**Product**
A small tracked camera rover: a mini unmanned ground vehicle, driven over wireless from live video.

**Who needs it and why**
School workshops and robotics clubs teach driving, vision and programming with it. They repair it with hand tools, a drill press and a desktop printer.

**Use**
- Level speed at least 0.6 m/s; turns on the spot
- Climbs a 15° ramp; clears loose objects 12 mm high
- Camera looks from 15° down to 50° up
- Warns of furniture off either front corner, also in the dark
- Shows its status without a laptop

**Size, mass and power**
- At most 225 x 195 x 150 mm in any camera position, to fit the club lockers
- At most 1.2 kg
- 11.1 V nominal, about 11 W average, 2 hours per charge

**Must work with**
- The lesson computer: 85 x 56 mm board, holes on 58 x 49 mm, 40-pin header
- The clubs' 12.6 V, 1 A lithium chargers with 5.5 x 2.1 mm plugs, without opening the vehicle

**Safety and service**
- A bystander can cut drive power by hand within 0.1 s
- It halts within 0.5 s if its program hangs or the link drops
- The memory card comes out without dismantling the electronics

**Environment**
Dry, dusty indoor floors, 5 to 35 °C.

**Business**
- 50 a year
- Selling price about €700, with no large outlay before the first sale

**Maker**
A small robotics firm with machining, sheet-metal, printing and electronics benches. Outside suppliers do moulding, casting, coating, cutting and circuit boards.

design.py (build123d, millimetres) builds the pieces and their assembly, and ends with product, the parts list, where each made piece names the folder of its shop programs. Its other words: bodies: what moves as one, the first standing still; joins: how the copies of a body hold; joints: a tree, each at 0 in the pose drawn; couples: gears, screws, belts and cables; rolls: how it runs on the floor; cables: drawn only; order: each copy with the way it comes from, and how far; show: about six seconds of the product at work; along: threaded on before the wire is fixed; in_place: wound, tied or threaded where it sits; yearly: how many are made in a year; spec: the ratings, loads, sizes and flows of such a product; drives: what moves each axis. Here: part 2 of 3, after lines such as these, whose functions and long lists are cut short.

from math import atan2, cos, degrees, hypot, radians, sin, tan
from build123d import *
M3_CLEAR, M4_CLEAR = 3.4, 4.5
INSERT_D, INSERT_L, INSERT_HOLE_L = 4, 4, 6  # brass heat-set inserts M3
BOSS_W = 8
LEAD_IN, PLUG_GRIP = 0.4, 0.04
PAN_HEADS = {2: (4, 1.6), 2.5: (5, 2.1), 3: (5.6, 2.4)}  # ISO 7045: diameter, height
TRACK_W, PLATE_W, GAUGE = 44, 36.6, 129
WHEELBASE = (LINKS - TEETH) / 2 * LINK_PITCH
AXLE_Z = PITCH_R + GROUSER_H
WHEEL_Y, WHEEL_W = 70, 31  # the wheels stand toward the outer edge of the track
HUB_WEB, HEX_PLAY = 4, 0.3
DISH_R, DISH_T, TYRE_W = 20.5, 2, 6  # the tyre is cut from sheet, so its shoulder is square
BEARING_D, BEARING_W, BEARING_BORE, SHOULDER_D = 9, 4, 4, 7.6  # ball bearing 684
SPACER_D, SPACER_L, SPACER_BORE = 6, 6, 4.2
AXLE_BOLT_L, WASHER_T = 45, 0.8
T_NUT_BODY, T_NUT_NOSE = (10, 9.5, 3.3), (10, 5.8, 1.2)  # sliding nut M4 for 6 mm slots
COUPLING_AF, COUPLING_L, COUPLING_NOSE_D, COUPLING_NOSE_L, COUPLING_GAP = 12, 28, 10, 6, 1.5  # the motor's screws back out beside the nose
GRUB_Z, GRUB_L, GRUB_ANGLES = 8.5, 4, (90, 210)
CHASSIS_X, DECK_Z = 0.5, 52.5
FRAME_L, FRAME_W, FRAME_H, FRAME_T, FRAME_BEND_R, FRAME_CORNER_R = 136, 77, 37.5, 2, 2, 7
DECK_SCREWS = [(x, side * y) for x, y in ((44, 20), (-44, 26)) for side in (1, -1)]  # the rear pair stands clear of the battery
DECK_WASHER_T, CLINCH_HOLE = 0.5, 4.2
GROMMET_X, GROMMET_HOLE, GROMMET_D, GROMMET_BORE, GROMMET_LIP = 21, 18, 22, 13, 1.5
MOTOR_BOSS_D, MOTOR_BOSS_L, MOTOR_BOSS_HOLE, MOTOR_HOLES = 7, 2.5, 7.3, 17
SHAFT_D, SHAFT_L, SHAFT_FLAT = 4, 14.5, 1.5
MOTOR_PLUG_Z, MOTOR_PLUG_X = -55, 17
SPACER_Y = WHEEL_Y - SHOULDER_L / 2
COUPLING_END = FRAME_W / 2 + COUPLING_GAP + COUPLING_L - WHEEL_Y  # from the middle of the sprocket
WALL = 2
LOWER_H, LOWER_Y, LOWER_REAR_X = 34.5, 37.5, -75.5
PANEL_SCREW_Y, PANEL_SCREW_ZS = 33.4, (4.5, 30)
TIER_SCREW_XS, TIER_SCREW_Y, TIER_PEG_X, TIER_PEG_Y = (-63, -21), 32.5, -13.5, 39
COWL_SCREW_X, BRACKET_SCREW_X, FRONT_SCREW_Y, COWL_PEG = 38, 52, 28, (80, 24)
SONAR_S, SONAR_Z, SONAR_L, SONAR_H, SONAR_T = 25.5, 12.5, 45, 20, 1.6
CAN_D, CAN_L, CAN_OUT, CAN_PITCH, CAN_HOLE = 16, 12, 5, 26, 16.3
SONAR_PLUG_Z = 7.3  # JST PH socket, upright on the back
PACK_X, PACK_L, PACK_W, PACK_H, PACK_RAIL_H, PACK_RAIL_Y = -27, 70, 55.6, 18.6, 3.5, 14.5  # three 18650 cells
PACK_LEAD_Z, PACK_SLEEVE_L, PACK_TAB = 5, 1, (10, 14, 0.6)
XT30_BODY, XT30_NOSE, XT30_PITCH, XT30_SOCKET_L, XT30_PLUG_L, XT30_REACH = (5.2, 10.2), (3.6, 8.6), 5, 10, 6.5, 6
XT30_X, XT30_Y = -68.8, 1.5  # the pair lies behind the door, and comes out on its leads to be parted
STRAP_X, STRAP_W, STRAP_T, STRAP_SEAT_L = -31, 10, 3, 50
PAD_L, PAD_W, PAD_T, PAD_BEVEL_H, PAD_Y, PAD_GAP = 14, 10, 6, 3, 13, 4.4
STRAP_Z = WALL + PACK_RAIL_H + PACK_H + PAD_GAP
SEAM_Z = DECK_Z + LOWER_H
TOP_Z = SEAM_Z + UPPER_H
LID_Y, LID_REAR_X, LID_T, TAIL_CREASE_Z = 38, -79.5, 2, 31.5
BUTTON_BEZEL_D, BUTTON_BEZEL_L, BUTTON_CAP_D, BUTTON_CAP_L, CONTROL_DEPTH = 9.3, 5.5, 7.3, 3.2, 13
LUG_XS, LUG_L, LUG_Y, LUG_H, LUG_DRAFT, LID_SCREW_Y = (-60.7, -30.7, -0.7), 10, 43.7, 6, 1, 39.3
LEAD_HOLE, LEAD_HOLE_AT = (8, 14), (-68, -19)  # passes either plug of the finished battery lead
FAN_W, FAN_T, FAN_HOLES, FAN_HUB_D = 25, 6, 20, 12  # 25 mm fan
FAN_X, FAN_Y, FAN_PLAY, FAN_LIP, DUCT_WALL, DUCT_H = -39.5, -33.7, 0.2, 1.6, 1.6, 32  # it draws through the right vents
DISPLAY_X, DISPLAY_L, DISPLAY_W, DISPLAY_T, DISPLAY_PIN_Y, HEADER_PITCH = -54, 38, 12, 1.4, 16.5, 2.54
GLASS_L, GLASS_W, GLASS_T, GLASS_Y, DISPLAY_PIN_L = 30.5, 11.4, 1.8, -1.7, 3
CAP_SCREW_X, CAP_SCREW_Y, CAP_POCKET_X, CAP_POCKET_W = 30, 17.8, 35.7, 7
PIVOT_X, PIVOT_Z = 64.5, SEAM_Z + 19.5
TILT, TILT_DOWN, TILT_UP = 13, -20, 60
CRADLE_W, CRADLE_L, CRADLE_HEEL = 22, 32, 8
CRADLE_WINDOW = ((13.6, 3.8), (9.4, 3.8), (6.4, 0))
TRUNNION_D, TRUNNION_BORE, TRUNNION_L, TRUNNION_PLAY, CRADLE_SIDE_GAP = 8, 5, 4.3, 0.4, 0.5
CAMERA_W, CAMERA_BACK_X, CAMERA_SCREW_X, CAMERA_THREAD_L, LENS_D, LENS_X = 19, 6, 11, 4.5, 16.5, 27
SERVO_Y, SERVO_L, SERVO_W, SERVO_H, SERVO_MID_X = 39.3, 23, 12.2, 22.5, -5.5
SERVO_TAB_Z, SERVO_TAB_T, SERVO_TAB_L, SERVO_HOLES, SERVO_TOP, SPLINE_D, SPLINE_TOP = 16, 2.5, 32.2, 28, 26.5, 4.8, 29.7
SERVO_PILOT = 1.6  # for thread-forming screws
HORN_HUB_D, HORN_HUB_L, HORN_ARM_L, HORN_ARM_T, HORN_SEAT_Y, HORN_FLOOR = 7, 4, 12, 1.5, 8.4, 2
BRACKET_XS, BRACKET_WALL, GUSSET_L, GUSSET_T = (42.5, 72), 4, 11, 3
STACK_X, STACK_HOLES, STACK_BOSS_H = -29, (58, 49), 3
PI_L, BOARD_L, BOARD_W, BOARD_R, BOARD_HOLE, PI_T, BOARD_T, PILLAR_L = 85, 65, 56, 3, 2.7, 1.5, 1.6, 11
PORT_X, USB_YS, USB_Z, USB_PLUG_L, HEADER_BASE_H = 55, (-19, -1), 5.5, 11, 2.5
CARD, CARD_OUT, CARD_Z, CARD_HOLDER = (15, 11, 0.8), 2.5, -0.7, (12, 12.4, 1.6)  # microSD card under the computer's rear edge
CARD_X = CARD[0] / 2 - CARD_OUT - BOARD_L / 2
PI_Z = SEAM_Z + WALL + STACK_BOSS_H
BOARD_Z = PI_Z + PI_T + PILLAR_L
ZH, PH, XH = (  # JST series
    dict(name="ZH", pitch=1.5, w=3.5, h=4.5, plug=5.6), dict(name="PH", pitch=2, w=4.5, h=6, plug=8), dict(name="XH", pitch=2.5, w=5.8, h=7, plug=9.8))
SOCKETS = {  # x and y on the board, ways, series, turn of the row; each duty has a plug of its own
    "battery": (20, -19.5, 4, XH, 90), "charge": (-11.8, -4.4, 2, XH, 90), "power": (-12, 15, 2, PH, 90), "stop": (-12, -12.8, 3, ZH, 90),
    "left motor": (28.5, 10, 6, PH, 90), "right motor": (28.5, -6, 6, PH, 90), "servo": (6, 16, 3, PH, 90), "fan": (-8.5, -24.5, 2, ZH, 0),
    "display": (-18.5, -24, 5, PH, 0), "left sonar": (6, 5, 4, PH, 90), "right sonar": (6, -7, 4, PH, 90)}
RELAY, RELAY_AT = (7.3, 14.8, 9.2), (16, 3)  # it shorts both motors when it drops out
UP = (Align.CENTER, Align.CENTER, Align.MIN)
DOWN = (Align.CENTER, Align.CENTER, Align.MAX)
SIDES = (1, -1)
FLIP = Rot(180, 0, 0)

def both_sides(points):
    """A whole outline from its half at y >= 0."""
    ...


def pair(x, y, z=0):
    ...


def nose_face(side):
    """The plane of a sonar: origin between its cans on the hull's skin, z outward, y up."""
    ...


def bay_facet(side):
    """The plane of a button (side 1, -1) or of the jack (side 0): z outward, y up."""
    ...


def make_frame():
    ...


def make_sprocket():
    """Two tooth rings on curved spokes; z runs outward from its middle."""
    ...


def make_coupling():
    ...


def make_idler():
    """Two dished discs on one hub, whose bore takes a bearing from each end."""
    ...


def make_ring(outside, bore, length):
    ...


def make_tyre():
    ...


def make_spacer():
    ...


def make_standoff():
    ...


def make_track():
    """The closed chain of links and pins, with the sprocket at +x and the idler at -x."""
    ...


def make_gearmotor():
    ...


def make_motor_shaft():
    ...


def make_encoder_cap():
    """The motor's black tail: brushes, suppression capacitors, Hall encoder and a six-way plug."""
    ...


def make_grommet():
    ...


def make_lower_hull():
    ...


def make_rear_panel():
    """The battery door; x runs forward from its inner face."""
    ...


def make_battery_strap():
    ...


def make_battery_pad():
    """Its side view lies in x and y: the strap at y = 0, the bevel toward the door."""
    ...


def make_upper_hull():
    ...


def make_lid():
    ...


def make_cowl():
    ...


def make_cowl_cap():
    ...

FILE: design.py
# ================================================================ camera tilt


def make_tilt_bracket():
    """Carries the servo on the left and the cradle's bearing on the right."""
    (back, front), axis_z = BRACKET_XS, PIVOT_Z - SEAM_Z
    servo_x, servo_wall_y = PIVOT_X + SERVO_MID_X, SERVO_Y - SERVO_TAB_Z - SERVO_TAB_T
    with BuildPart() as bracket:
        with BuildSketch():
            with Locations(((back + front) / 2, 0)):
                RectangleRounded(front - back, 2 * FRONT_SCREW_Y + BOSS_W, 2)
            with Locations(pair(BRACKET_SCREW_X, FRONT_SCREW_Y)):
                Circle(M3_CLEAR / 2, mode=Mode.SUBTRACT)
        extrude(amount=WALL)
        with BuildSketch(Plane.XZ.offset(-servo_wall_y)):
            with Locations((servo_x, 0)):
                Rectangle(2 * (servo_x - back), axis_z + SERVO_W / 2 + 2.4, align=(Align.CENTER, Align.MIN))
            with Locations((servo_x, axis_z)):
                Rectangle(SERVO_L + 0.4, SERVO_W + 0.4, mode=Mode.SUBTRACT)
                with GridLocations(SERVO_HOLES, 0, 2, 1):
                    Circle(SERVO_PILOT / 2, mode=Mode.SUBTRACT)
        extrude(amount=BRACKET_WALL)
        with BuildSketch(Plane.XZ.offset(CRADLE_W / 2 + CRADLE_SIDE_GAP)), Locations((PIVOT_X, axis_z)):
            Circle(front - PIVOT_X)
            Rectangle(2 * (front - PIVOT_X), axis_z, align=(Align.CENTER, Align.MAX))
            Circle(TRUNNION_D / 2, mode=Mode.SUBTRACT)
        extrude(amount=BRACKET_WALL)
        with BuildSketch(Plane.YZ.offset(PIVOT_X)), Locations((-CRADLE_W / 2 - CRADLE_SIDE_GAP - BRACKET_WALL, WALL)):
            Polygon((0, 0), (0, GUSSET_L), (-GUSSET_L, 0), align=None)
        extrude(amount=GUSSET_T / 2, both=True)
    return bracket.part


def make_cradle():
    """The origin is on the tilt axis; x runs along the lens."""
    half, end, inside = CRADLE_W / 2, CRADLE_L / 2, CAMERA_W + 0.3
    with BuildPart() as cradle:
        with BuildSketch(Plane.XZ):
            Polygon((end, -half), (end, half), (-end, half), (-end, CRADLE_HEEL - half), (CRADLE_HEEL - end, -half), align=None)
        extrude(amount=half, both=True)
        with BuildSketch(Plane.YZ.offset(CAMERA_BACK_X)):
            Rectangle(inside, inside)
        extrude(amount=end, mode=Mode.SUBTRACT)
        with Locations((CAMERA_BACK_X, 0, inside / 2)):  # open behind and below for the lead
            Box(CRADLE_L, 2 * (HORN_SEAT_Y - HORN_FLOOR), CRADLE_W, align=(Align.MAX, Align.CENTER, Align.MAX), mode=Mode.SUBTRACT)
        with BuildSketch(Plane.XY.offset(half)):
            Polygon(*both_sides(CRADLE_WINDOW), align=None)
        extrude(amount=half, dir=(0, 0, -1), mode=Mode.SUBTRACT)
        with BuildSketch(Plane.XZ.offset(half)):
            Circle((TRUNNION_D - TRUNNION_PLAY) / 2)
        extrude(amount=TRUNNION_L)
        chamfer(edges().sort_by(Axis.Y)[0], LEAD_IN)
        Cylinder(TRUNNION_BORE / 2, CRADLE_W, rotation=(90, 0, 0), align=UP, mode=Mode.SUBTRACT)
        extrude(horn_outline(Plane.XZ.offset(-HORN_SEAT_Y), 0.1), -half, mode=Mode.SUBTRACT)
        with Locations((0, 0, 0), (CAMERA_SCREW_X, 0, 0)):
            Cylinder(1.2, CRADLE_W, rotation=(90, 0, 0), mode=Mode.SUBTRACT)
    return cradle.part


def horn_outline(plane, play):
    with BuildSketch(plane) as horn:
        Circle(HORN_HUB_D / 2 + play)
        with Locations((-HORN_ARM_L / 2, 0)):
            SlotCenterToCenter(HORN_ARM_L, 4 + 2 * play)
    return horn.sketch


def make_servo_horn():
    with BuildPart() as horn:
        extrude(horn_outline(Plane.XY, 0), -HORN_ARM_T)
        Cylinder(HORN_HUB_D / 2, HORN_HUB_L, align=DOWN)
        with Locations((0, 0, SPLINE_TOP - SERVO_Y + HORN_SEAT_Y)):
            Cylinder(SPLINE_D / 2, HORN_HUB_L, align=DOWN, mode=Mode.SUBTRACT)
        Hole(1.1)
    return horn.part


def make_servo():
    with BuildPart() as servo:
        with Locations((SERVO_MID_X, 0)):
            Box(SERVO_L, SERVO_W, SERVO_H, align=UP)
        with BuildSketch(Plane.XY.offset(SERVO_TAB_Z)), Locations((SERVO_MID_X, 0)):
            Rectangle(SERVO_TAB_L, SERVO_W)
            with GridLocations(SERVO_HOLES, 0, 2, 1):
                Circle(1.15, mode=Mode.SUBTRACT)
        extrude(amount=SERVO_TAB_T)
        with BuildSketch(Plane.XY.offset(SERVO_H)):
            Circle(5.9)
            with Locations((-6, 0)):
                Circle(2.8)
        extrude(amount=SERVO_TOP - SERVO_H)
        with Locations((0, 0, SERVO_H - 2)):
            Cylinder(SPLINE_D / 2 + 0.03, SERVO_H, align=UP, mode=Mode.SUBTRACT)
    return servo.part


def make_servo_spline():
    with BuildPart() as spline:
        with Locations((0, 0, SPLINE_TOP)):
            Cylinder(SPLINE_D / 2, SPLINE_TOP - SERVO_H + 2, align=DOWN)
            Hole(1, depth=6)
    return spline.part


def make_camera():
    front = CRADLE_L / 2 - 0.5
    with BuildPart() as camera:
        with BuildSketch(Plane.YZ.offset(CAMERA_BACK_X)):
            RectangleRounded(CAMERA_W, CAMERA_W, 1.5)
        extrude(amount=front - CAMERA_BACK_X)
        with BuildSketch():
            Polygon((front, 0), (LENS_X - 2, 0), (LENS_X - 2, 4.5), (LENS_X, 7), (LENS_X, LENS_D / 2 - 0.4), (LENS_X - 0.4, LENS_D / 2), (front, LENS_D / 2), align=None)
        revolve(axis=Axis.X)
        with Locations(pair(CAMERA_SCREW_X, (CAMERA_W - CAMERA_THREAD_L) / 2)):
            Cylinder(1, CAMERA_THREAD_L, rotation=(90, 0, 0), mode=Mode.SUBTRACT)
    return camera.part


def make_lens_glass():
    with BuildPart() as glass:
        with BuildSketch():
            with BuildLine():
                Polyline((LENS_X - 0.8, 0), (LENS_X - 2, 0), (LENS_X - 2, 4.5))
                TangentArc((LENS_X - 0.8, 0), (LENS_X - 2, 4.5), tangent=(0, 1))
            make_face()
        revolve(axis=Axis.X)
    return glass.part


# ================================================================ electrics


def make_interface_board():
    with BuildPart() as board:
        with BuildSketch():
            RectangleRounded(BOARD_L, BOARD_W, BOARD_R)
            with GridLocations(*STACK_HOLES, 2, 2):
                Circle(BOARD_HOLE / 2, mode=Mode.SUBTRACT)
        extrude(amount=BOARD_T)
    return board.part


def make_computer():
    """The origin is the middle of the hole pattern."""
    with BuildPart() as computer:
        with BuildSketch():
            with Locations(((PI_L - BOARD_L) / 2, 0)):
                RectangleRounded(PI_L, BOARD_W, BOARD_R)
            with GridLocations(*STACK_HOLES, 2, 2):
                Circle(BOARD_HOLE / 2, mode=Mode.SUBTRACT)
        extrude(amount=PI_T)
        for x, y, *size in ((-3, 4.5, 15, 15, 2.4), (13, 4.5, 10, 14.5, 1.2), (-20.5, 14, 10.5, 13, 1.8), (26, -4, 8, 8, 1), (13, -16.5, 3, 22, 5.5), (-28.5, 0, 3, 22, 5.5)):
            with Locations((x, y, PI_T)):
                Box(*size, align=UP)
        for x, *size in ((-21.3, 9, 7.4, 3.2), (-6.5, 7, 7.5, 3), (7, 7, 7.5, 3), (21.5, 7, 12.5, 6)):  # USB C, two micro HDMI, audio
            with Locations((x, -BOARD_W / 2 - 1.2, PI_T)):
                Box(*size, align=(Align.CENTER, Align.MIN, Align.MIN))
        with Locations((CARD_X + CARD[0] / 2 + 0.6, 0)):  # holder of the memory card
            Box(*CARD_HOLDER, align=(Align.MAX, Align.CENTER, Align.MAX))
        with Locations((CARD_X, 0, CARD_Z)):
            Box(CARD[0], CARD[1], CARD[2] - PLUG_GRIP, mode=Mode.SUBTRACT)
        with Locations((0, STACK_HOLES[1] / 2, PI_T)):
            Box(20 * HEADER_PITCH, 2 * HEADER_PITCH, HEADER_BASE_H, align=UP)
            with GridLocations(HEADER_PITCH, HEADER_PITCH, 20, 2):
                Box(0.64, 0.64, 8.5, align=UP)
    return computer.part


def make_memory_card():
    with BuildPart() as card:
        Box(*CARD)
        with Locations((-CARD[0] / 2, 0, -CARD[2] / 2)):  # lip for a fingernail
            Box(1.5, CARD[1], 0.2, align=(Align.MIN, Align.CENTER, Align.MAX))
    return card.part


def make_fan():
    """It blows along +z, from its middle."""
    bore = FAN_W / 2 - 0.7
    with BuildPart() as fan:
        with BuildSketch():
            RectangleRounded(FAN_W, FAN_W, 2)
            Circle(bore, mode=Mode.SUBTRACT)
            with GridLocations(FAN_HOLES, FAN_HOLES, 2, 2):
                Circle(1.4, mode=Mode.SUBTRACT)
            Circle(FAN_HUB_D / 2)
        extrude(amount=FAN_T / 2, both=True)
        with Locations((0, 0, FAN_T / 2)), PolarLocations(bore, 3, start_angle=30):  # struts
            Box(bore, 1.4, 0.8, align=(Align.MAX, Align.CENTER, Align.MAX))
        with Locations((0, 0, -0.5)), PolarLocations(bore - 0.5, 7):  # blades
            Box(bore - 2, 5.5, 0.5, rotation=(35, 0, 0), align=(Align.MAX, Align.CENTER, Align.CENTER))
    return fan.part


def make_computer_ports():
    """The row of USB and network sockets at the computer's front edge."""
    back = (Align.MAX, Align.CENTER, Align.MIN)
    with BuildPart() as ports:
        with Locations([(PORT_X, y, PI_T) for y in USB_YS]):
            Box(17.5, 13.4, 16, align=back)
        with Locations((PORT_X, 17.75, PI_T)):
            Box(21.3, 16, 13.5, align=back)
        with Locations((PORT_X - 4, 0, PI_T)):
            Box(10, 2 * 20, 0.5, align=back)
        with Locations([(PORT_X, y, z) for y in USB_YS for z in (USB_Z, USB_Z + 8.3)]):  # USB type A: 12 x 4.5
            Box(18, 12, 4.5, mode=Mode.SUBTRACT)
        with Locations((PORT_X, 17.75, 8)):
            Box(26, 11.8, 8, mode=Mode.SUBTRACT)
    return ports.part


def make_heat_sink():
    with BuildPart() as sink:
        Box(14, 14, 6, align=UP)
        with Locations((0, 0, 1.5)), GridLocations(0, 2.6, 1, 5):
            Box(14, 1.6, 6, align=UP, mode=Mode.SUBTRACT)
    return sink.part


def make_usb_plug():
    with BuildPart() as plug:
        Box(USB_PLUG_L, 15, 7.5, align=(Align.MIN, Align.CENTER, Align.CENTER))
        fillet(edges().filter_by(Axis.X), 1.5)
        Box(9, 12, 4.5 + PLUG_GRIP, align=(Align.MAX, Align.CENTER, Align.CENTER))
    return plug.part


def make_header_socket():
    with BuildPart() as socket:
        Box(20 * HEADER_PITCH, 2 * HEADER_PITCH, PILLAR_L - HEADER_BASE_H, align=UP)
        with GridLocations(HEADER_PITCH, HEADER_PITCH, 20, 2):
            Box(0.7, 0.7, 6.5, align=UP, mode=Mode.SUBTRACT)
    return socket.part


def make_connector(ways, series):
    """A keyed JST header with its plug home; the row lies along x."""
    row = (ways - 1) * series["pitch"]
    with BuildPart() as connector:
        Box(row + 2 * series["pitch"] - 0.1, series["w"], series["h"], align=UP)
        Box(row + 1.6 * series["pitch"], series["w"] - 1.4, series["plug"], align=UP)
        with Locations((0, series["w"] / 2, 2)):
            Box(row + 0.6, 1, series["h"], align=UP, mode=Mode.SUBTRACT)
    return connector.part


def make_brake_relay():
    with BuildPart() as relay:
        Box(*RELAY, align=UP)
    return relay.part


def make_pillar():
    with BuildPart() as pillar:
        with BuildSketch():
            RegularPolygon(2.25, 6, major_radius=False, rotation=30)
        extrude(amount=PILLAR_L)
        Cylinder(1.25, 5, align=DOWN)
        with Locations((0, 0, PILLAR_L)):
            Hole(1.25, depth=6)
    return pillar.part


def make_battery():
    with BuildPart() as pack:
        with BuildSketch(Plane.YZ):
            SlotOverall(PACK_W, PACK_H)
        extrude(amount=PACK_L / 2, both=True)
        fillet(edges().filter_by(Axis.X, reverse=True), 1.2)
        with Locations((-PACK_L / 2, 0, PACK_LEAD_Z)):  # sleeve round the leads
            Box(2 * PACK_SLEEVE_L, 8, 3)
        with Locations((-PACK_L / 2, 0)):  # pull tab
            Box(*PACK_TAB, align=(Align.MAX, Align.CENTER, Align.CENTER))
    return pack.part


def make_battery_socket():
    """The vehicle's half of the XT30 pair; its mouth is at z = 0."""
    with BuildPart() as socket:
        Box(*XT30_BODY, XT30_SOCKET_L, align=UP)
        Box(*XT30_NOSE, XT30_REACH, align=UP, mode=Mode.SUBTRACT)
    return socket.part


def make_battery_plug():
    with BuildPart() as plug:
        Box(*XT30_BODY, XT30_PLUG_L, align=DOWN)
        Box(XT30_NOSE[0] + PLUG_GRIP, XT30_NOSE[1], XT30_REACH, align=UP)
        chamfer(edges().group_by(Axis.Z)[-1], LEAD_IN)
    return plug.part


def make_sonar_board():
    with BuildPart() as sonar:
        with Locations((0, 0, CAN_OUT - CAN_L)):
            Box(SONAR_L, SONAR_H, SONAR_T, align=DOWN)
        with Locations((0, 0, CAN_OUT - CAN_L - SONAR_T)):
            with GridLocations(14, 0, 3, 1):
                Box(4, 8, 1.6, align=DOWN)
            with Locations(Pos(Y=SONAR_PLUG_Z) * FLIP):
                add(make_connector(4, PH))
    return sonar.part


def make_sonar_can():
    with BuildPart() as can:
        with Locations((0, 0, CAN_OUT)):
            Cylinder(CAN_D / 2, CAN_L, align=DOWN)
            fillet(edges().sort_by(Axis.Z)[-1], 0.6)
            Hole(CAN_D / 2 - 1.6, depth=0.8)
    return can.part


def make_display_board():
    with BuildPart() as board:
        Box(DISPLAY_W, DISPLAY_L, DISPLAY_T, align=UP)
        with Locations((0, DISPLAY_PIN_Y)):
            Box(4 * HEADER_PITCH, HEADER_PITCH, DISPLAY_PIN_L, align=DOWN)
    return board.part


def make_display_glass():
    with BuildPart() as glass:
        Box(GLASS_W, GLASS_L, GLASS_T, align=UP)
    return glass.part


def make_display_pin():
    with BuildPart() as pin:
        Cone(0.9, 0.5, 0.8, align=UP)
    return pin.part


def make_button():
    """Push button with an M7 neck; z = 0 is the panel's outer face."""
    with BuildPart() as button:
        Cylinder(BUTTON_BEZEL_D / 2, BUTTON_BEZEL_L, align=UP)
        chamfer(edges().sort_by(Axis.Z)[-1], 0.4)
        Cylinder(3.5, CONTROL_DEPTH - 3, align=DOWN)
        with GridLocations(3, 0, 2, 1):
            Box(0.4, 2, CONTROL_DEPTH, align=DOWN)
        with Locations((0, 0, BUTTON_BEZEL_L)):
            Hole(BUTTON_CAP_D / 2 + 0.03, depth=3)
    return button.part


def make_button_cap():
    with BuildPart() as cap:
        with Locations((0, 0, BUTTON_BEZEL_L + BUTTON_CAP_L)):
            Cylinder(BUTTON_CAP_D / 2, BUTTON_CAP_L + 1, align=DOWN)
        fillet(edges().sort_by(Axis.Z)[-1], 0.4)
    return cap.part


def make_jack():
    """Panel socket for a 5.5 x 2.1 barrel plug, M8 neck; z = 0 is the panel's outer face."""
    with BuildPart() as jack:
        with Locations((0, 0, -WALL)):
            Cylinder(5, 7, align=DOWN)
            Cylinder(4, WALL + 3.2, align=UP)
        with GridLocations(3, 0, 2, 1):
            Box(0.4, 2, CONTROL_DEPTH, align=DOWN)
        with Locations((0, 0, -6)):
            Cylinder(2.95, 10, align=UP, mode=Mode.SUBTRACT)
            Cylinder(1, 7.5, align=UP)
    return jack.part


# ================================================================ standard parts


def make_pan_screw(d, length):
    head_d, head_h = PAN_HEADS[d]
    with BuildPart() as screw:
        Cylinder(head_d / 2, head_h, align=UP)
        fillet(edges().sort_by(Axis.Z)[-1], head_h / 2)
        Cylinder(d / 2, length, align=DOWN)
        with Locations((0, 0, head_h)), PolarLocations(0, 2, angular_range=180):
            Box(0.58 * head_d, 0.13 * head_d, 0.6 * head_h, align=DOWN, mode=Mode.SUBTRACT)
    return screw.part


def make_cap_screw(length):
    with BuildPart() as screw:
        Cylinder(3.5, 4, align=UP)
        chamfer(edges().sort_by(Axis.Z)[-1], 0.4)
        Cylinder(2, length, align=DOWN)
        with BuildSketch(Plane.XY.offset(4)):
            RegularPolygon(1.5, 6, major_radius=False)
        extrude(amount=-2.2, mode=Mode.SUBTRACT)
    return screw.part


def make_grub_screw():
    with BuildPart() as screw:
        Cylinder(1.5, GRUB_L, align=DOWN)
        chamfer(edges().sort_by(Axis.Z)[0], 0.35)
        with BuildSketch():
            RegularPolygon(0.75, 6, major_radius=False)
        extrude(amount=-1.5, mode=Mode.SUBTRACT)
    return screw.part


def make_nut(d, across_flats, height):
    with BuildPart() as nut:
        with BuildSketch():
            RegularPolygon(across_flats / 2, 6, major_radius=False)
        extrude(amount=height)
        Hole(d / 2)
    return nut.part


def make_t_nut():
    """Its shoulders bear at z = 0, and its nose rides in the slot."""
    with BuildPart() as nut:
        Box(*T_NUT_BODY, align=DOWN)
        Box(*T_NUT_NOSE, align=UP)
        chamfer(edges().filter_by(Axis.X).group_by(Axis.Z)[0], 1.5)
        Hole(2)
    return nut.part


def make_clinch_nut():
    with BuildPart() as nut:
        Cylinder(3.15, 1.5, align=UP)
        Cylinder(CLINCH_HOLE / 2, 0.9, align=DOWN)
        Hole(1.5)
    return nut.part


def make_insert(d):
    with BuildPart() as insert:
        Cylinder((d + 1) / 2, INSERT_L, align=DOWN)
        Hole(d / 2)
    return insert.part


def make_bearing_outer():
    with BuildPart() as ring:
        add(make_ring(BEARING_D, 5.66, BEARING_W))
        with Locations((0, 0, 0), (0, 0, BEARING_W)):  # the shields stand back
            Cylinder(SHOULDER_D / 2, 0.6, mode=Mode.SUBTRACT)
    return ring.part


# ================================================================ places

def facing(origin, z_dir, x_dir=(1, 0, 0)):
    return Location(Plane(origin, x_dir=x_dir, z_dir=z_dir))


ON_DECK, ON_SEAM, ON_TOP = Location((0, 0, DECK_Z)), Location((0, 0, SEAM_Z)), Location((0, 0, TOP_Z))
# Each side's running gear is the right side's, turned about z: right first, then left.
TRACKS = [Location((CHASSIS_X, 0, AXLE_Z), (0, 0, turn)) for turn in (0, 180)]
DRIVEN = [side * facing((WHEELBASE / 2, 0, 0), (0, -1, 0)) for side in TRACKS]  # z runs outward from the centre plane
IDLING = [side * facing((-WHEELBASE / 2, 0, 0), (0, -1, 0)) for side in TRACKS]
MOTORS = [axis * Pos(Z=FRAME_W / 2 - FRAME_T) for axis in DRIVEN]
COUPLINGS = [axis * Pos(Z=FRAME_W / 2 + COUPLING_GAP) for axis in DRIVEN]
BEARINGS = [axis * Pos(Z=SPACER_Y + z) for axis in IDLING for z in (-BEARING_W, SPACER_L)]
CRADLE = Location((PIVOT_X, 0, PIVOT_Z), (0, -TILT, 0))
SERVO = facing((PIVOT_X, SERVO_Y, PIVOT_Z), (0, -1, 0))
SONARS = [ON_DECK * Location(nose_face(side)) for side in SIDES]
BUTTONS = [ON_SEAM * Location(bay_facet(side)) for side in SIDES]
JACK = ON_SEAM * Location(bay_facet(0))
PACK = Location((PACK_X, 0, DECK_Z + WALL + PACK_RAIL_H + PACK_H / 2))
PACK_PLUG = facing((XT30_X, XT30_Y, DECK_Z + WALL + XT30_BODY[0] / 2), (0, -1, 0), (0, 0, 1))
COMPUTER, BOARD = Location((STACK_X, 0, PI_Z)), Location((STACK_X, 0, BOARD_Z))
USB_PLUG = COMPUTER * Pos(PORT_X, USB_YS[1], USB_Z)
FAN = facing((FAN_X, FAN_Y, SEAM_Z + WALL + FAN_W / 2), (0, 1, 0), (-1, 0, 0))
DISPLAY = Location((DISPLAY_X, 0, TOP_Z + LID_T))
CONNECTORS = {name: BOARD * Location((x, y, BOARD_T), (0, 0, turn)) for name, (x, y, _, _, turn) in SOCKETS.items()}
STACK_POSTS = [Pos(x * STACK_HOLES[0] / 2, y * STACK_HOLES[1] / 2) for x in SIDES for y in SIDES]
DECK_POSTS = [Pos(CHASSIS_X + x, y, DECK_Z) for x, y in DECK_SCREWS]
SEATS = {  # where the M3 inserts lie flush, by what is screwed to them
    "Panel": [facing(p, (-1, 0, 0), (0, 1, 0)) for z in PANEL_SCREW_ZS for p in pair(LOWER_REAR_X, PANEL_SCREW_Y, DECK_Z + z)],
    "Strap": [Pos(p) for p in pair(STRAP_X, TIER_SCREW_Y, DECK_Z + STRAP_Z)],
    "Tier": [Pos(p) for x in TIER_SCREW_XS for p in pair(x, TIER_SCREW_Y, SEAM_Z)],
    "Bracket": [Pos(p) for p in pair(BRACKET_SCREW_X, FRONT_SCREW_Y, SEAM_Z)],
    "Cowl": [Pos(p) for p in pair(COWL_SCREW_X, FRONT_SCREW_Y, SEAM_Z)],
    "Lid": [Pos(p) for x in LUG_XS[::2] for p in pair(x, LID_SCREW_Y, TOP_Z)],
    "Cap": [Pos(p) for p in pair(CAP_SCREW_X, CAP_SCREW_Y, TOP_Z)]}

if __name__ == "__main__":
    track, sprocket, idler, tyre, coupling = make_track(), make_sprocket(), make_idler(), make_tyre(), make_coupling()
    gearmotor, motor_shaft, encoder_cap = make_gearmotor(), make_motor_shaft(), make_encoder_cap()
    spacer, standoff, washer, deck_washer = make_spacer(), make_standoff(), make_ring(9, 4.3, WASHER_T), make_ring(7, 3.2, DECK_WASHER_T)
    inner_ring, outer_ring = make_ring(5.6, BEARING_BORE, BEARING_W), make_bearing_outer()
    m3_screw, insert, grub, clinch_nut = make_pan_screw(3, 6), make_insert(3), make_grub_screw(), make_clinch_nut()
    hub_screw, axle_bolt, t_nut, pad = make_cap_screw(12), make_cap_screw(AXLE_BOLT_L), make_t_nut(), make_battery_pad()
    board_screw, board_insert, pillar = make_pan_screw(2.5, 6), make_insert(2.5), make_pillar()
    camera_screw, servo_screw = make_pan_screw(2, 5), make_pan_screw(2, 7)
    sonar_board, sonar_can, display_pin = make_sonar_board(), make_sonar_can(), make_display_pin()
    button, button_cap, button_nut = make_button(), make_button_cap(), make_nut(7, 9, 1.8)
    connector = {name: make_connector(ways, series) for name, (_, _, ways, series, _) in SOCKETS.items()}
    hub_seat, wall_inside = WHEEL_Y + COUPLING_END + HUB_WEB, FRAME_W / 2 - FRAME_T
    assembly = Compound(children=[
        Location((CHASSIS_X, 0, DECK_Z)) * make_frame(),  # Frame-1
        *[p * Pos(Z=-FRAME_T) * FLIP * clinch_nut for p in DECK_POSTS],  # Clinch nut
        Location((CHASSIS_X + GROMMET_X, 0, DECK_Z)) * make_grommet(),  # Grommet-1
        *[p * gearmotor for p in MOTORS],  # Gearmotor
        *[p * encoder_cap for p in MOTORS],  # Encoder cap
        *[p * motor_shaft for p in MOTORS],  # Motor shaft
        *[p * Pos(s * MOTOR_HOLES / 2, 0, FRAME_T) * m3_screw for p in MOTORS for s in SIDES],  # Motor screw, thread lock
        *[p * coupling for p in COUPLINGS],  # Coupling
        *[p * Rot(Z=a) * Pos(r + GRUB_L, 0, GRUB_Z) * Rot(Y=90) * grub for p in COUPLINGS for a, r in zip(GRUB_ANGLES, (SHAFT_FLAT, SHAFT_D / 2 - 0.015))],  # Grub screw, thread lock
        *[p * Pos(Z=WHEEL_Y) * sprocket for p in DRIVEN],  # Sprocket
        *[p * Pos(Z=hub_seat) * washer for p in DRIVEN],  # Hub washer
        *[p * Pos(Z=hub_seat + WASHER_T) * hub_screw for p in DRIVEN],  # Hub screw, thread lock
        *[p * Pos(Z=WHEEL_Y) * idler for p in IDLING],  # Idler
        *[p * Pos(Z=WHEEL_Y + z) * tyre for p in IDLING for z in (-WHEEL_W / 2, WHEEL_W / 2 - TYRE_W)],  # Tyre
        *[p * outer_ring for p in BEARINGS],  # Bearing outer ring
        *[p * inner_ring for p in BEARINGS],  # Bearing inner ring
        *[p * Pos(Z=SPACER_Y) * spacer for p in IDLING],  # Bearing spacer
        *[p * Pos(Z=FRAME_W / 2) * standoff for p in IDLING],  # Axle stand-off
        *[p * Pos(Z=SPACER_Y + SPACER_L + BEARING_W) * axle_bolt for p in IDLING],  # Axle bolt, nylon patch
        *[p * Pos(Z=wall_inside) * t_nut for p in IDLING],  # Axle nut
        *[p * Pos(Y=-GAUGE / 2) * track for p in TRACKS],  # Track
        ON_DECK * make_lower_hull(),  # Lower hull-1
        *[p * Pos(Z=WALL) * deck_washer for p in DECK_POSTS],  # Deck washer
        *[p * Pos(Z=WALL + DECK_WASHER_T) * m3_screw for p in DECK_POSTS],  # Deck screw, nylon patch
        *[p * insert for seats in SEATS.values() for p in seats],  # Insert
        *[p * sonar_board for p in SONARS],  # Sonar board
        *[p * Pos(X=s * CAN_PITCH / 2) * sonar_can for p in SONARS for s in SIDES],  # Sonar can
        PACK * make_battery(),  # Battery-1
        PACK_PLUG * make_battery_plug(),  # Battery plug-1
        PACK_PLUG * make_battery_socket(),  # Battery socket-1
        Location((STRAP_X, 0, DECK_Z + STRAP_Z)) * make_battery_strap(),  # Battery strap-1
        *[facing((STRAP_X, s * PAD_Y + PAD_W / 2, DECK_Z + STRAP_Z), (0, -1, 0)) * pad for s in SIDES],  # Battery pad
        *[p * Pos(Z=STRAP_T) * make_pan_screw(3, 8) for p in SEATS["Strap"]],  # Strap screw
        Location((LOWER_REAR_X, 0, DECK_Z)) * make_rear_panel(),  # Rear panel-1
        *[p * Pos(Z=WALL) * m3_screw for p in SEATS["Panel"]],  # Panel screw
        ON_SEAM * make_upper_hull(),  # Upper hull-1
        *[p * Pos(Z=WALL) * m3_screw for p in SEATS["Tier"]],  # Tier screw
        *[COMPUTER * p * board_insert for p in STACK_POSTS],  # Computer insert
        COMPUTER * make_computer(),  # Computer-1
        COMPUTER * make_computer_ports(),  # Computer ports-1
        COMPUTER * Pos(CARD_X, 0, CARD_Z) * make_memory_card(),  # Memory card-1
        COMPUTER * Pos(-3, 4.5, PI_T + 2.4) * Rot(Z=90) * make_heat_sink(),  # Heat sink-1
        FAN * make_fan(),  # Fan-1
        *[COMPUTER * p * Pos(Z=PI_T) * pillar for p in STACK_POSTS],  # Pillar
        BOARD * make_interface_board(),  # Interface board-1
        COMPUTER * Pos(0, STACK_HOLES[1] / 2, PI_T + HEADER_BASE_H) * make_header_socket(),  # Header socket-1
        CONNECTORS["battery"] * connector["battery"],  # Battery connector-1
        CONNECTORS["charge"] * connector["charge"],  # Charge connector-1
        CONNECTORS["power"] * connector["power"],  # Control connector-1
        CONNECTORS["stop"] * connector["stop"],  # Stop connector-1
        *[CONNECTORS[name] * connector[name] for name in ("right motor", "left motor")],  # Motor connector
        CONNECTORS["servo"] * connector["servo"],  # Servo connector-1
        CONNECTORS["fan"] * connector["fan"],  # Fan connector-1
        CONNECTORS["display"] * connector["display"],  # Display connector-1
        *[CONNECTORS[name] * connector[name] for name in ("left sonar", "right sonar")],  # Signal connector
        BOARD * Pos(*RELAY_AT, BOARD_T) * make_brake_relay(),  # Brake relay-1
        *[BOARD * p * Pos(Z=BOARD_T) * board_screw for p in STACK_POSTS],  # Board screw
        USB_PLUG * make_usb_plug(),  # Camera plug-1
        BUTTONS[0] * button,  # Power switch-1
        BUTTONS[0] * button_cap,  # Power button-1

        BUTTONS[1] * button,  # Stop switch-1
        BUTTONS[1] * button_cap,  # Stop button-1
        *[p * Pos(Z=-WALL) * FLIP * button_nut for p in BUTTONS],  # Switch nut
        JACK * make_jack(),  # Charging jack-1
        JACK * make_nut(8, 10, 1.8),  # Jack nut-1
        ON_SEAM * make_tilt_bracket(),  # Tilt bracket-1
        *[p * Pos(Z=WALL) * m3_screw for p in SEATS["Bracket"]],  # Bracket screw
        SERVO * make_servo(),  # Tilt servo-1
        SERVO * make_servo_spline(),  # Servo spline-1
        *[SERVO * Pos(SERVO_MID_X + s * SERVO_HOLES / 2, 0, SERVO_TAB_Z) * FLIP * servo_screw for s in SIDES],  # Servo screw
        CRADLE * make_cradle(),  # Camera cradle-1
        CRADLE * facing((0, HORN_SEAT_Y, 0), (0, -1, 0)) * make_servo_horn(),  # Servo horn-1
        CRADLE * facing((0, HORN_SEAT_Y - HORN_FLOOR, 0), (0, -1, 0)) * make_pan_screw(2, 8),  # Horn screw-1
        CRADLE * make_camera(),  # Camera-1
        CRADLE * make_lens_glass(),  # Lens glass-1
        *[CRADLE * facing((CAMERA_SCREW_X, s * CRADLE_W / 2, 0), (0, s, 0)) * camera_screw for s in SIDES],  # Camera screw
        ON_SEAM * make_cowl(),  # Cowl-1
        *[p * Pos(Z=WALL) * m3_screw for p in SEATS["Cowl"]],  # Cowl screw
        ON_TOP * make_cowl_cap(),  # Cowl cap-1
        *[p * Pos(Z=LID_T) * m3_screw for p in SEATS["Cap"]],  # Cap screw
        ON_TOP * make_lid(),  # Lid-1
        *[p * Pos(Z=LID_T) * m3_screw for p in SEATS["Lid"]],  # Lid screw
        DISPLAY * make_display_board(),  # Display board-1
        DISPLAY * Pos(0, GLASS_Y, DISPLAY_T) * make_display_glass(),  # Display glass-1
        *[DISPLAY * Pos((i - 1.5) * HEADER_PITCH, DISPLAY_PIN_Y, DISPLAY_T) * display_pin for i in range(4)],  # Display pin
    ])

# ================================================================ wiring

FINE_WIRE_D, WIRE_D, POWER_WIRE_D, PACK_WIRE_D, USB_D = 0.9, 1.1, 1.3, 1.7, 2.2
FORE, AFT, LEFT, RIGHT, RISE, FALL = (1, 0, 0), (-1, 0, 0), (0, 1, 0), (0, -1, 0), (0, 0, 1), (0, 0, -1)
LOW_ARCH_Z, HIGH_ARCH_Z, PORT_CLEAR_Z = TOP_Z - 2.9, TOP_Z - 1, PI_Z + 21
INNER_RISER_X, OUTER_RISER_X, RISER_Y = 28, 32, 12.5


def spot(place, at, way):
    """A point and a direction of a piece, in the vehicle."""
    point = (place * Pos(at)).position
    return tuple(point), tuple((place * Pos(Vector(at) + Vector(way))).position - point)


def lead(colours, d, start, start_row, way, socket, across=LEFT):
    """Side-by-side wires from a terminal row, along a way, down into their plug on the interface board.
    A dash is an empty way of the plug; a point of the way may give its own direction across."""
    series, names, wires = SOCKETS[socket][3], colours.split(), []
    end, used = CONNECTORS[socket].position + Vector(0, 0, series["plug"]), [i for i, name in enumerate(names) if name != "-"]
    for n, i in enumerate(used):
        k = n - (len(used) - 1) / 2
        points = [(Vector(start[0]) + Vector(start_row) * k, start[1]),
                  *[(Vector(p) + Vector(*(row or [across])) * (k * (d + 0.1)), v) for p, v, *row in way],
                  (end + Vector(across) * ((i - (len(names) - 1) / 2) * series["pitch"]), FALL)]
        wires.append({"d": d, "finish": f"{names[i]} plastic", "through": [["hull", [round(c, 2) for c in p], [round(c, 3) for c in v]] for p, v in points]})
    return wires


def arch(socket, z, heading):
    """The crown of the bend above a plug."""
    plug = CONNECTORS[socket].position + Vector(0, 0, SOCKETS[socket][3]["plug"])
    return (plug.X - heading[0] * (z - plug.Z + 0.5), plug.Y - heading[1] * (z - plug.Z + 0.5), z), heading


def riser(x, y):
    """Up beside the camera's plug, and back over the computer's ports."""
    lift = x - INNER_RISER_X
    return [((x, y, SEAM_Z), RISE), ((x, y, PORT_CLEAR_Z - 7 + lift / 2), RISE), ((INNER_RISER_X - 6, y, PORT_CLEAR_Z + lift * 0.7), (-1, 0, 0.2))]


def pack_lead():
    """The pack's own two wires, in a slack loop behind the door, to its plug."""
    wires = []
    for colour, out in (("red", XT30_PITCH / 2), ("black", -XT30_PITCH / 2)):
        points = [spot(PACK, (-PACK_L / 2 - PACK_SLEEVE_L, -out, PACK_LEAD_Z), AFT), ((XT30_X - out, 8, DECK_Z + 20), LEFT),
                  ((XT30_X - out, 15, DECK_Z + 12.5), FALL), spot(PACK_PLUG, (0, out, -XT30_PLUG_L), RISE)]
        wires.append({"d": PACK_WIRE_D, "finish": f"{colour} plastic", "through": [["hull", list(p), list(v)] for p, v in points]})
    return wires


def battery_lead():
    """From the battery socket up behind the door and the computer, and forward over the interface board."""
    (x, y), low = LEAD_HOLE_AT, BOARD_Z + 6.5
    way = [((XT30_X, -16, DECK_Z + 12), RISE, (1.2, 0, 0)), ((x, y, SEAM_Z), RISE, (0, 1.2, 0)), ((x, y, low - 6), RISE), ((x + 6, y, low), FORE), ((-32, y, low), FORE), arch("battery", HIGH_ARCH_Z, FORE)]
    return lead("red red black black", POWER_WIRE_D, spot(PACK_PLUG, (0, 0, XT30_SOCKET_L), RISE), (1.7, 0, 0), way, "battery")


def motor_lead(motor, socket, x, y):
    start, hole_x = spot(motor, (-MOTOR_PLUG_X, 0, MOTOR_PLUG_Z), AFT), CHASSIS_X + GROMMET_X + x
    way = [((hole_x - 6 * start[1][0], start[0][1] / 2, AXLE_Z + 6), (start[1][0] * 0.6, -start[0][1] / 20, 1)), ((hole_x, 0, DECK_Z - 4), RISE), ((hole_x, 0, DECK_Z + 4), RISE)]
    return lead("red black yellow green blue white", POWER_WIRE_D, start, (0, PH["pitch"], 0), [*way, *riser(INNER_RISER_X, y), arch(socket, LOW_ARCH_Z, AFT)], socket)


def sonar_lead(sonar, socket, y):
    start = spot(sonar, (0, SONAR_PLUG_Z, CAN_OUT - CAN_L - SONAR_T - PH["plug"]), FALL)
    way = [((OUTER_RISER_X + 12, y, start[0][2]), AFT), *riser(OUTER_RISER_X, y), ((9, y, HIGH_ARCH_Z), AFT), arch(socket, HIGH_ARCH_Z, AFT)]
    return lead("red yellow green black", WIRE_D, start, spot(sonar, (0, 0, 0), (PH["pitch"], 0, 0))[1], way, socket)


def control_lead(control, socket, colours, d, heading=FORE):
    start = spot(control, (0, 0, -CONTROL_DEPTH), FALL)
    return lead(colours, d, start, spot(control, (0, 0, 0), (-3, 0, 0))[1], [arch(socket, HIGH_ARCH_Z - 0.5, heading)], socket)


def fan_lead():
    """From the fan's front upper corner, over the edge of the interface board."""
    (x, y, _), crown = tuple(CONNECTORS["fan"].position), BOARD_Z + 10.5
    way = [((x + 6.5, y - 0.5, crown - 2.5), (-0.4, 0.2, 1), LEFT), ((x + 3.3, y, crown), AFT, LEFT)]
    return lead("red black", FINE_WIRE_D, spot(FAN, (-FAN_W / 2 + 2, FAN_W / 2 - 6, FAN_T / 2), RISE), FALL, way, "fan", FORE)


def camera_lead():
    plug, back = spot(USB_PLUG, (USB_PLUG_L, 0, 0), AFT), spot(CRADLE, (CAMERA_BACK_X, 0, 0), AFT)
    loop = [((40, -9, 107), RIGHT), ((48, -22, 112), FORE), ((56, -24, 104), FALL), ((46, -12, plug[0][2]), LEFT), plug]
    return {"d": USB_D, "finish": "black rubber", "through": [["camera", *map(list, back)], *[["hull", list(p), list(v)] for p, v in loop]]}


# ================================================================ product


def copies(name, *numbers):
    return [f"{name}-{n}" for n in numbers]


def every(name, count):
    return copies(name, *range(1, count + 1))


def thread(male, d, pitch, start, end):
    return {"male": male, "d": d, "pitch": pitch, "from": list(start), "to": list(end)}


def made(folder, material, finish, **more):
    return {"folder": folder, "material": material, "finish": finish, **more}


def bought(name, material, finish, grams, **more):
    return {"bought": name, "material": material, "finish": finish, "grams": grams, **more}


def put(names, way, travel=60):
    return {"put": names if isinstance(names, list) else [names], "from": [round(c, 4) for c in way], "travel": travel}


def drive_steps(n, out):
    """Motor and sprocket of one side; out is the side's outward direction."""
    a, b = 2 * n - 1, 2 * n
    grubs = [spot(COUPLINGS[n - 1] * Rot(Z=angle), (0, 0, 0), FORE)[1] for angle in GRUB_ANGLES]
    return [
        {"put": [f"Gearmotor-{n}", f"Encoder cap-{n}", f"Motor shaft-{n}"], "path": [[0, -(MOTOR_BOSS_L + LEAD_IN) * out[1], 0], [0, 0, -40]]},
        put(copies("Motor screw, thread lock", a, b), out), put(f"Coupling-{n}", out),
        put(f"Grub screw, thread lock-{a}", grubs[0], 12), put(f"Grub screw, thread lock-{b}", grubs[1], 12),
        put(f"Sprocket-{n}", out), put(f"Hub washer-{n}", out), put(f"Hub screw, thread lock-{n}", out)]


def idler_steps(n, out):
    inward, a, b = tuple(-c for c in out), 2 * n - 1, 2 * n
    return [
        {"group": f"idler {n}", "steps": [
            {"put": [f"Idler-{n}"]}, put(f"Tyre-{a}", inward), put(f"Tyre-{b}", out),
            put([f"Bearing outer ring-{a}", f"Bearing inner ring-{a}"], inward), put(f"Bearing spacer-{n}", out),
            put([f"Bearing outer ring-{b}", f"Bearing inner ring-{b}"], out), put(f"Axle bolt, nylon patch-{n}", out), put(f"Axle stand-off-{n}", inward)]},
        put(f"Axle nut-{n}", inward, 15), put(f"@idler {n}", out)]


def sonar_step(n, side):
    back = spot(SONARS[n - 1], (0, 0, 0), (0, 0, -CAN_L - 0.2))[1]
    return {"put": [f"Sonar board-{n}", *copies("Sonar can", 2 * n - 1, 2 * n)], "path": [[round(c, 2) for c in back], [-12, -side * 14, 0], [-6, -side * 5.5, 0], [-25, 0, 0], [0, 0, 50]]}


HULL_GREY, WHEEL_GREY = "#4a4a4c plastic", "#464648 plastic"
GEARMOTOR = "25 mm DC gear motor JGA25-370, 12 V 330 rpm, 21:1 gearbox, Hall encoder and suppression capacitors"
TILT_SERVO, CAMERA = "SG90 micro servo 5 V, 0.15 N m, with potentiometer", "USB camera module 19 x 19, 5 V 0.8 W, with lens and lead"
SONAR, OLED = "HC-SR04 ultrasonic range sensor 5 V, version with an upright JST PH socket on its back", "0.91 inch OLED display module 128 x 32, I2C, 3.3 V"
PI = "Raspberry Pi 4 Model B single-board computer 5 V 4 W"
GREEN, RED = "momentary push button switch M7, green, 1 A 30 V", "latching push button stop switch M7, red, normally closed, 1 A 30 V"
SIDE_NAMES = ((1, "right", -1), (2, "left", 1))
TILT_NOSE = spot(CRADLE, (0, 0, 0), FORE)[1]
BUTTON_WAYS = [spot(place, (0, 0, 0), RISE)[1] for place in BUTTONS]
BOARD_PARTS = [*[f"{name} connector-1" for name in ("Battery", "Charge", "Control", "Stop", "Servo", "Fan", "Display")], *every("Motor connector", 2), *every("Signal connector", 2), "Brake relay-1"]

product = {
    "name": "Mini tracked unmanned ground vehicle",
    "yearly": 50,
    "pieces": {
        "Frame": made("frame", "aluminium 5052-H32", "aluminium"),
        "Coupling": made("coupling", "aluminium 6061-T6", "aluminium"),
        "Sprocket": made("sprocket", "PA12", WHEEL_GREY),
        "Idler": made("idler", "PA12", WHEEL_GREY),
        "Tyre": made("tyre", "rubber NR", "black rubber"),
        "Bearing spacer": made("bearing_spacer", "aluminium 6061-T6", "aluminium"),
        "Axle stand-off": made("axle_standoff", "aluminium 6061-T6", "aluminium"),
        "Lower hull": made("lower_hull", "PETG", HULL_GREY),
        "Rear panel": made("rear_panel", "PETG", HULL_GREY),
        "Battery strap": made("battery_strap", "PETG", HULL_GREY),
        "Battery pad": made("battery_pad", "foam", "black foam"),
        "Upper hull": made("upper_hull", "PETG", HULL_GREY),
        "Lid": made("lid", "PETG", HULL_GREY),
        "Cowl": made("cowl", "PETG", HULL_GREY),
        "Cowl cap": made("cowl_cap", "PETG", HULL_GREY),
        "Tilt bracket": made("tilt_bracket", "PETG", HULL_GREY),
        "Camera cradle": made("camera_cradle", "PETG", HULL_GREY),
        "Interface board": made("interface_board", "FR4", "green plastic"),
        "Track": bought("plastic link track chain, 47 links on steel pins, 8.1 mm pitch, 44 wide", "acetal (POM)", "#141414 plastic", 72),
        "Gearmotor": bought(GEARMOTOR, "steel", "zinc steel", 80, threads=[thread(False, 3, 0.5, (s * MOTOR_HOLES / 2, 0, 0), (s * MOTOR_HOLES / 2, 0, -5)) for s in SIDES]),
        "Encoder cap": bought(GEARMOTOR, "PA6", "black plastic", 18),
        "Motor shaft": bought(GEARMOTOR, "steel", "steel", 2),
        "Grommet": bought("open grommet 13 x 18 for 2 mm sheet", "rubber", "black rubber", 1),
        "Battery": bought("Li-ion battery pack 3S 18650, 11.1 V 2.6 Ah, with protection board, thermistor and leads", "PVC", "#2a5cb8 plastic", 150),
        "Battery plug": bought("XT30 plug, female contacts, 15 A", "PA6", "yellow plastic", 1),
        "Battery socket": bought("XT30 socket, male contacts, 15 A", "PA6", "yellow plastic", 1),
        "Sonar board": bought(SONAR, "FR4", "#1c4fa0 plastic", 4.5),
        "Sonar can": bought(SONAR, "aluminium", "aluminium", 2),
        "Computer": bought(PI, "FR4", "#1f7a3a plastic", 28),
        "Computer ports": bought(PI, "steel", "zinc steel", 18),
        "Memory card": bought("microSD memory card, 32 GB", "PC", "black plastic", 0.25),
        "Fan": bought("axial fan 25 x 25 x 6, 5 V 0.4 W, with lead", "PBT-GF30", "black plastic", 5),
        "Heat sink": bought("self-adhesive heat sink 14 x 14 x 6", "aluminium", "aluminium", 2),
        "Pillar": bought("hexagon pillar M2.5 x 11, male and female", "brass", "brass", 1.5,
                         threads=[thread(True, 2.5, 0.45, (0, 0, 0), (0, 0, -5)), thread(False, 2.5, 0.45, (0, 0, PILLAR_L), (0, 0, PILLAR_L - 6))]),
        "Header socket": bought("pin socket 2 x 20, 2.54 mm pitch", "PBT-GF30", "black plastic", 3),
        "Battery connector": bought("JST XH connector, 4 ways, 3 A a pin, header and plug", "PA6", "white plastic", 0.8),
        "Charge connector": bought("JST XH connector, 2 ways, 3 A, header and plug", "PA6", "white plastic", 0.5),
        "Fan connector": bought("JST ZH connector, 2 ways, 1 A, header and plug", "PA6", "white plastic", 0.1),
        "Stop connector": bought("JST ZH connector, 3 ways, 1 A, header and plug", "PA6", "white plastic", 0.2),
        "Control connector": bought("JST PH connector, 2 ways, 2 A, header and plug", "PA6", "white plastic", 0.3),
        "Servo connector": bought("JST PH connector, 3 ways, 2 A, header and plug", "PA6", "white plastic", 0.4),
        "Signal connector": bought("JST PH connector, 4 ways, 2 A, header and plug", "PA6", "white plastic", 0.5),
        "Display connector": bought("JST PH connector, 5 ways, 2 A, header and plug", "PA6", "white plastic", 0.6),
        "Motor connector": bought("JST PH connector, 6 ways, 2 A, header and plug", "PA6", "white plastic", 0.7),
        "Brake relay": bought("signal relay, 5 V 0.14 W coil, two changeover contacts, 2 A 30 V", "PBT-GF30", "black plastic", 2),
        "Camera plug": bought("USB type A plug", "PVC", "black plastic", 3),
        "Power switch": bought(GREEN, "PA6", "black plastic", 2, threads=[thread(True, 7, 0.75, (0, 0, 0), (0, 0, -6))]),
        "Power button": bought(GREEN, "ABS", "#2f8a35 plastic", 0.2),
        "Stop switch": bought(RED, "PA6", "black plastic", 2, threads=[thread(True, 7, 0.75, (0, 0, 0), (0, 0, -6))]),
        "Stop button": bought(RED, "ABS", "#c0392b plastic", 0.2),
        "Switch nut": bought("panel nut M7 x 0.75", "brass", "chrome", 0.5, threads=[thread(False, 7, 0.75, (0, 0, 0), (0, 0, 1.8))]),
        "Charging jack": bought("DC panel socket 5.5 x 2.1, M8, 12.6 V 2 A", "brass", "chrome", 4, threads=[thread(True, 8, 0.75, (0, 0, -WALL), (0, 0, 3.2))]),
        "Jack nut": bought("panel nut M8 x 0.75", "brass", "chrome", 0.6, threads=[thread(False, 8, 0.75, (0, 0, 0), (0, 0, 1.8))]),
        "Tilt servo": bought(TILT_SERVO, "ABS", "#2444c8 plastic", 8.5),
        "Servo spline": bought(TILT_SERVO, "acetal (POM)", "white plastic", 0.5, threads=[thread(False, 2, 0.4, (0, 0, SPLINE_TOP), (0, 0, SPLINE_TOP - 6))]),
        "Servo horn": bought("single-arm servo horn, 21-tooth spline", "PA6", "white plastic", 0.2),
        "Camera": bought(CAMERA, "ABS", "black plastic", 8, threads=[thread(False, 2, 0.4, (CAMERA_SCREW_X, s * CAMERA_W / 2, 0), (CAMERA_SCREW_X, s * (CAMERA_W / 2 - CAMERA_THREAD_L), 0)) for s in SIDES]),
        "Lens glass": bought(CAMERA, "glass", "clear", 0.2),
        "Display board": bought(OLED, "FR4", "#1a1ab4 plastic", 1.6),
        "Display glass": bought(OLED, "glass", "#15181c plastic", 1.5),
        "Display pin": bought(OLED, "brass", "chrome", 0.01),
        "Bearing outer ring": {"bought": "BEARING 684"},
        "Bearing inner ring": {"bought": "BEARING 684"},
        "Clinch nut": {"bought": "CLINCH M3"},
        "Insert": {"bought": "INSERT M3x4"},
        "Computer insert": {"bought": "INSERT M2.5x4"},
        "Grub screw, thread lock": {"bought": "ISO4026 M3x4"},
        "Hub screw, thread lock": {"bought": "ISO4762 M4x12", "finish": "blackened steel"},
        "Axle bolt, nylon patch": {"bought": "ISO4762 M4x45", "finish": "blackened steel"},
        "Axle nut": bought("sliding T-nut M4 for 6 mm slots", "steel", "zinc steel", 2.3, threads=[thread(False, 4, 0.7, (0, 0, T_NUT_NOSE[2]), (0, 0, -T_NUT_BODY[2]))]),
        "Hub washer": {"bought": "ISO7089 M4", "finish": "blackened steel"},
        "Motor screw, thread lock": {"bought": "ISO7045 M3x6"},
        "Deck screw, nylon patch": {"bought": "ISO7045 M3x6"},
        "Deck washer": {"bought": "ISO7089 M3"},
        **{f"{name} screw": {"bought": "ISO7045 M3x6", "finish": "chrome"} for name in ("Panel", "Tier", "Bracket", "Cowl", "Cap", "Lid")},
        "Strap screw": {"bought": "ISO7045 M3x8"},
        "Board screw": {"bought": "ISO7045 M2.5x6"},
        "Horn screw": {"bought": "ISO7045 M2x8"},
        "Camera screw": {"bought": "ISO7045 M2x5"},
        "Servo screw": {"bought": "TAPPING 2x7"}},
    "bodies": {
        "hull": ["Frame-1"],
        **{f"{name} sprocket": [f"{piece}-{n}" for piece in ("Sprocket", "Motor shaft", "Coupling", "Hub washer", "Hub screw, thread lock")]
           + copies("Grub screw, thread lock", 2 * n - 1, 2 * n) for n, name, _ in SIDE_NAMES},
        **{f"{name} idler": [f"Idler-{n}", *copies("Tyre", 2 * n - 1, 2 * n), *copies("Bearing outer ring", 2 * n - 1, 2 * n)] for n, name, _ in SIDE_NAMES},
        "camera": ["Camera cradle-1", "Camera-1", "Lens glass-1", "Servo horn-1", "Servo spline-1", "Horn screw-1", *every("Camera screw", 2)]},
    "joins": [
        *[[nut, "Frame-1", "press"] for nut in every("Clinch nut", 4)],
        *[[f"Insert-{n}", "Lower hull-1" if n <= 14 else "Upper hull-1" if n <= 18 else "Cowl-1", "press"] for n in range(1, 21)],
        *[[name, "Upper hull-1", "press"] for name in every("Computer insert", 4)],
        *[[f"Tyre-{n}", f"Idler-{(n + 1) // 2}", "glue"] for n in range(1, 5)],
        *[[f"Bearing outer ring-{n}", f"Idler-{(n + 1) // 2}", "glue"] for n in range(1, 5)],  # epoxy, cured while the bolt holds the inner rings on their spacer
        *[[can, "Lower hull-1", "glue"] for can in every("Sonar can", 4)],
        *[[name, "Interface board-1", "solder"] for name in ["Header socket-1", *BOARD_PARTS]],
        ["Battery socket-1", "Lower hull-1", "rests"],
        ["Lens glass-1", "Camera-1", "glue"],  # the lens comes fitted in the bought camera
        # Pads, heat sink and display stick by double-sided tape
        *[[pad, "Battery strap-1", "glue"] for pad in every("Battery pad", 2)], ["Heat sink-1", "Computer-1", "glue"], ["Display board-1", "Lid-1", "glue"],
        # Plugs and card hold by their spring contacts and pull out by hand
        ["Camera plug-1", "Computer ports-1", "press"], ["Memory card-1", "Computer-1", "press"], ["Battery plug-1", "Battery socket-1", "press"]],
    "joints": [
        *[{"name": f"{name} {wheel}", "type": "hinge", "on": "hull", "moves": f"{name} {wheel}", "at": [CHASSIS_X - way * side * WHEELBASE / 2, side * WHEEL_Y, AXLE_Z], "axis": [0, 1, 0]}
          for _, name, side in SIDE_NAMES for wheel, way in (("sprocket", 1), ("idler", -1))],
        {"name": "camera tilt", "type": "hinge", "on": "hull", "moves": "camera", "at": [PIVOT_X, 0, PIVOT_Z], "axis": [0, -1, 0], "range": [TILT_DOWN - TILT, TILT_UP - TILT]}],
    "couples": [{"follows": f"{name} idler", "drive": f"{name} sprocket", "between": [f"Tyre-{2 * n}", f"Sprocket-{n}"], "belt": f"Track-{n}"} for n, name, _ in SIDE_NAMES],
    # Motor figures are at 12 V, from a charged pack. The tilt's range is set in software, inside the servo's 180 degrees.
    "drives": [
        *[{"joint": f"{name} sprocket", "by": [f"Gearmotor-{n}", f"Motor shaft-{n}"], "rated": 0.1, "peak": 0.4, "speed": 1980} for n, name, _ in SIDE_NAMES],
        {"joint": "camera tilt", "by": ["Tilt servo-1", "Servo spline-1"], "rated": 0.05, "peak": 0.15, "speed": 500}],
    "rolls": {"along": [1, 0, 0], "wheels": [[f"{name} sprocket", f"Sprocket-{n}"] for n, name, _ in SIDE_NAMES]},
    # Battery rail: 3S pack, 11.1 V, 4.7 A at most; XT30 pair, two wires a pole to the battery connector, 5 A fuse, main transistor.
    #   The green button works an LTC2954 (power lead): a press switches on; the next asks the computer to shut down, which then drops the
    #   supply itself, as it does on a low pack; held for 6 s it forces it off.
    #   A 12.6 V 1 A lithium charger feeds the pack by the jack (charge lead), through a 1.5 A self-resetting fuse, a transistor that opens above 13.3 V, and a blocking diode.
    # Motor rail: 11.1 V, 3.6 A, through a second transistor. It is on only while the computer's heartbeat keeps a 0.15 s watchdog up and the red
    #   stop switch is closed (stop lead); the same line switches the servo's supply and the coil of the brake relay, and the computer reads it.
    #   Dropping out, the relay parts each motor from its bridge and joins the motor's two leads.
    #   The program beats only on fresh driving commands, and caps the speed at 0.67 m/s.
    #   Each gearmotor: a DRV8871 bridge with its inputs pulled low, limited to 1.8 A on reversal, braking by short circuit, and a self-resetting fuse
    #   (holds 0.6 A, trips from 1.2 A) against a jammed track; its Hall encoder: 3.3 V and two inputs (motor leads).
    # 5 V rail: TPS5430 converter, 3 A: computer by the header, tilt servo with one PWM output (servo lead), fan (fan lead),
    #   two sonars with a trigger output and a divided echo input each (sonar leads), camera by USB (camera lead), brake relay.
    # 3.3 V rail: MCP1700 regulator, 50 mA: encoders, watchdog, battery voltage converter, display on I2C (display lead).
    "cables": [
        *pack_lead(), *battery_lead(),
        *motor_lead(MOTORS[0], "right motor", 1.5, -RISER_Y - 1), *motor_lead(MOTORS[1], "left motor", -1.5, RISER_Y - 1),
        *sonar_lead(SONARS[0], "left sonar", RISER_Y - 2), *sonar_lead(SONARS[1], "right sonar", -RISER_Y),
        *lead("brown red orange", WIRE_D, spot(SERVO, (SERVO_MID_X - SERVO_L / 2, 0, 4), AFT), (0, 1.2, 0),
              [((30, 27, PORT_CLEAR_Z - 2), (-1, -0.4, 0.4)), arch("servo", HIGH_ARCH_Z, AFT)], "servo"),
        *control_lead(BUTTONS[0], "power", "green black", WIRE_D, (0.8, -0.6, 0)), *control_lead(BUTTONS[1], "stop", "orange - orange", FINE_WIRE_D),
        *control_lead(JACK, "charge", "black red", WIRE_D), *fan_lead(),
        *lead("black red yellow blue -", WIRE_D, spot(DISPLAY, (0, DISPLAY_PIN_Y, -DISPLAY_PIN_L), FALL), (HEADER_PITCH, 0, 0),
              [((DISPLAY_X, 9, BOARD_Z + 8), RIGHT), ((DISPLAY_X + 4, -9, BOARD_Z + 8), (0.2, -1, 0)), arch("display", HIGH_ARCH_Z - 1, RIGHT)], "display", FORE),
        camera_lead()],
    "order": [
        {"put": ["Frame-1"]}, put(every("Clinch nut", 4), FALL), put("Grommet-1", RISE),
        *idler_steps(1, RIGHT), *idler_steps(2, LEFT), *drive_steps(1, RIGHT), *drive_steps(2, LEFT),
        {"put": every("Track", 2), "in_place": "wound"},  # laid round the wheels and pinned; the idler is drawn out and its bolt tightened from outside
        {"group": "lower tier", "steps": [
            {"put": ["Lower hull-1"]}, put(every("Insert", 4), AFT), put(copies("Insert", *range(5, 15)), RISE), sonar_step(1, 1), sonar_step(2, -1)]},
        put("@lower tier", RISE), put(every("Deck washer", 4), RISE), put(every("Deck screw, nylon patch", 4), RISE),
        {"group": "strap", "steps": [{"put": ["Battery strap-1"]}, put(every("Battery pad", 2), FALL)]}, put("@strap", RISE), put(every("Strap screw", 2), RISE),
        {"group": "upper tier", "steps": [
            {"put": ["Upper hull-1"]}, put(copies("Insert", 15, 16, 17, 18) + every("Computer insert", 4), RISE),
            put(["Power switch-1", "Power button-1"], BUTTON_WAYS[0]), put(["Stop switch-1", "Stop button-1"], BUTTON_WAYS[1]),
            *[put(f"Switch nut-{n}", [-c for c in way], 14) for n, way in enumerate(BUTTON_WAYS, 1)]]},  # the buttons get their leads in the empty hull
        put("@upper tier", RISE), put(every("Tier screw", 4), RISE), put("Fan-1", RISE),
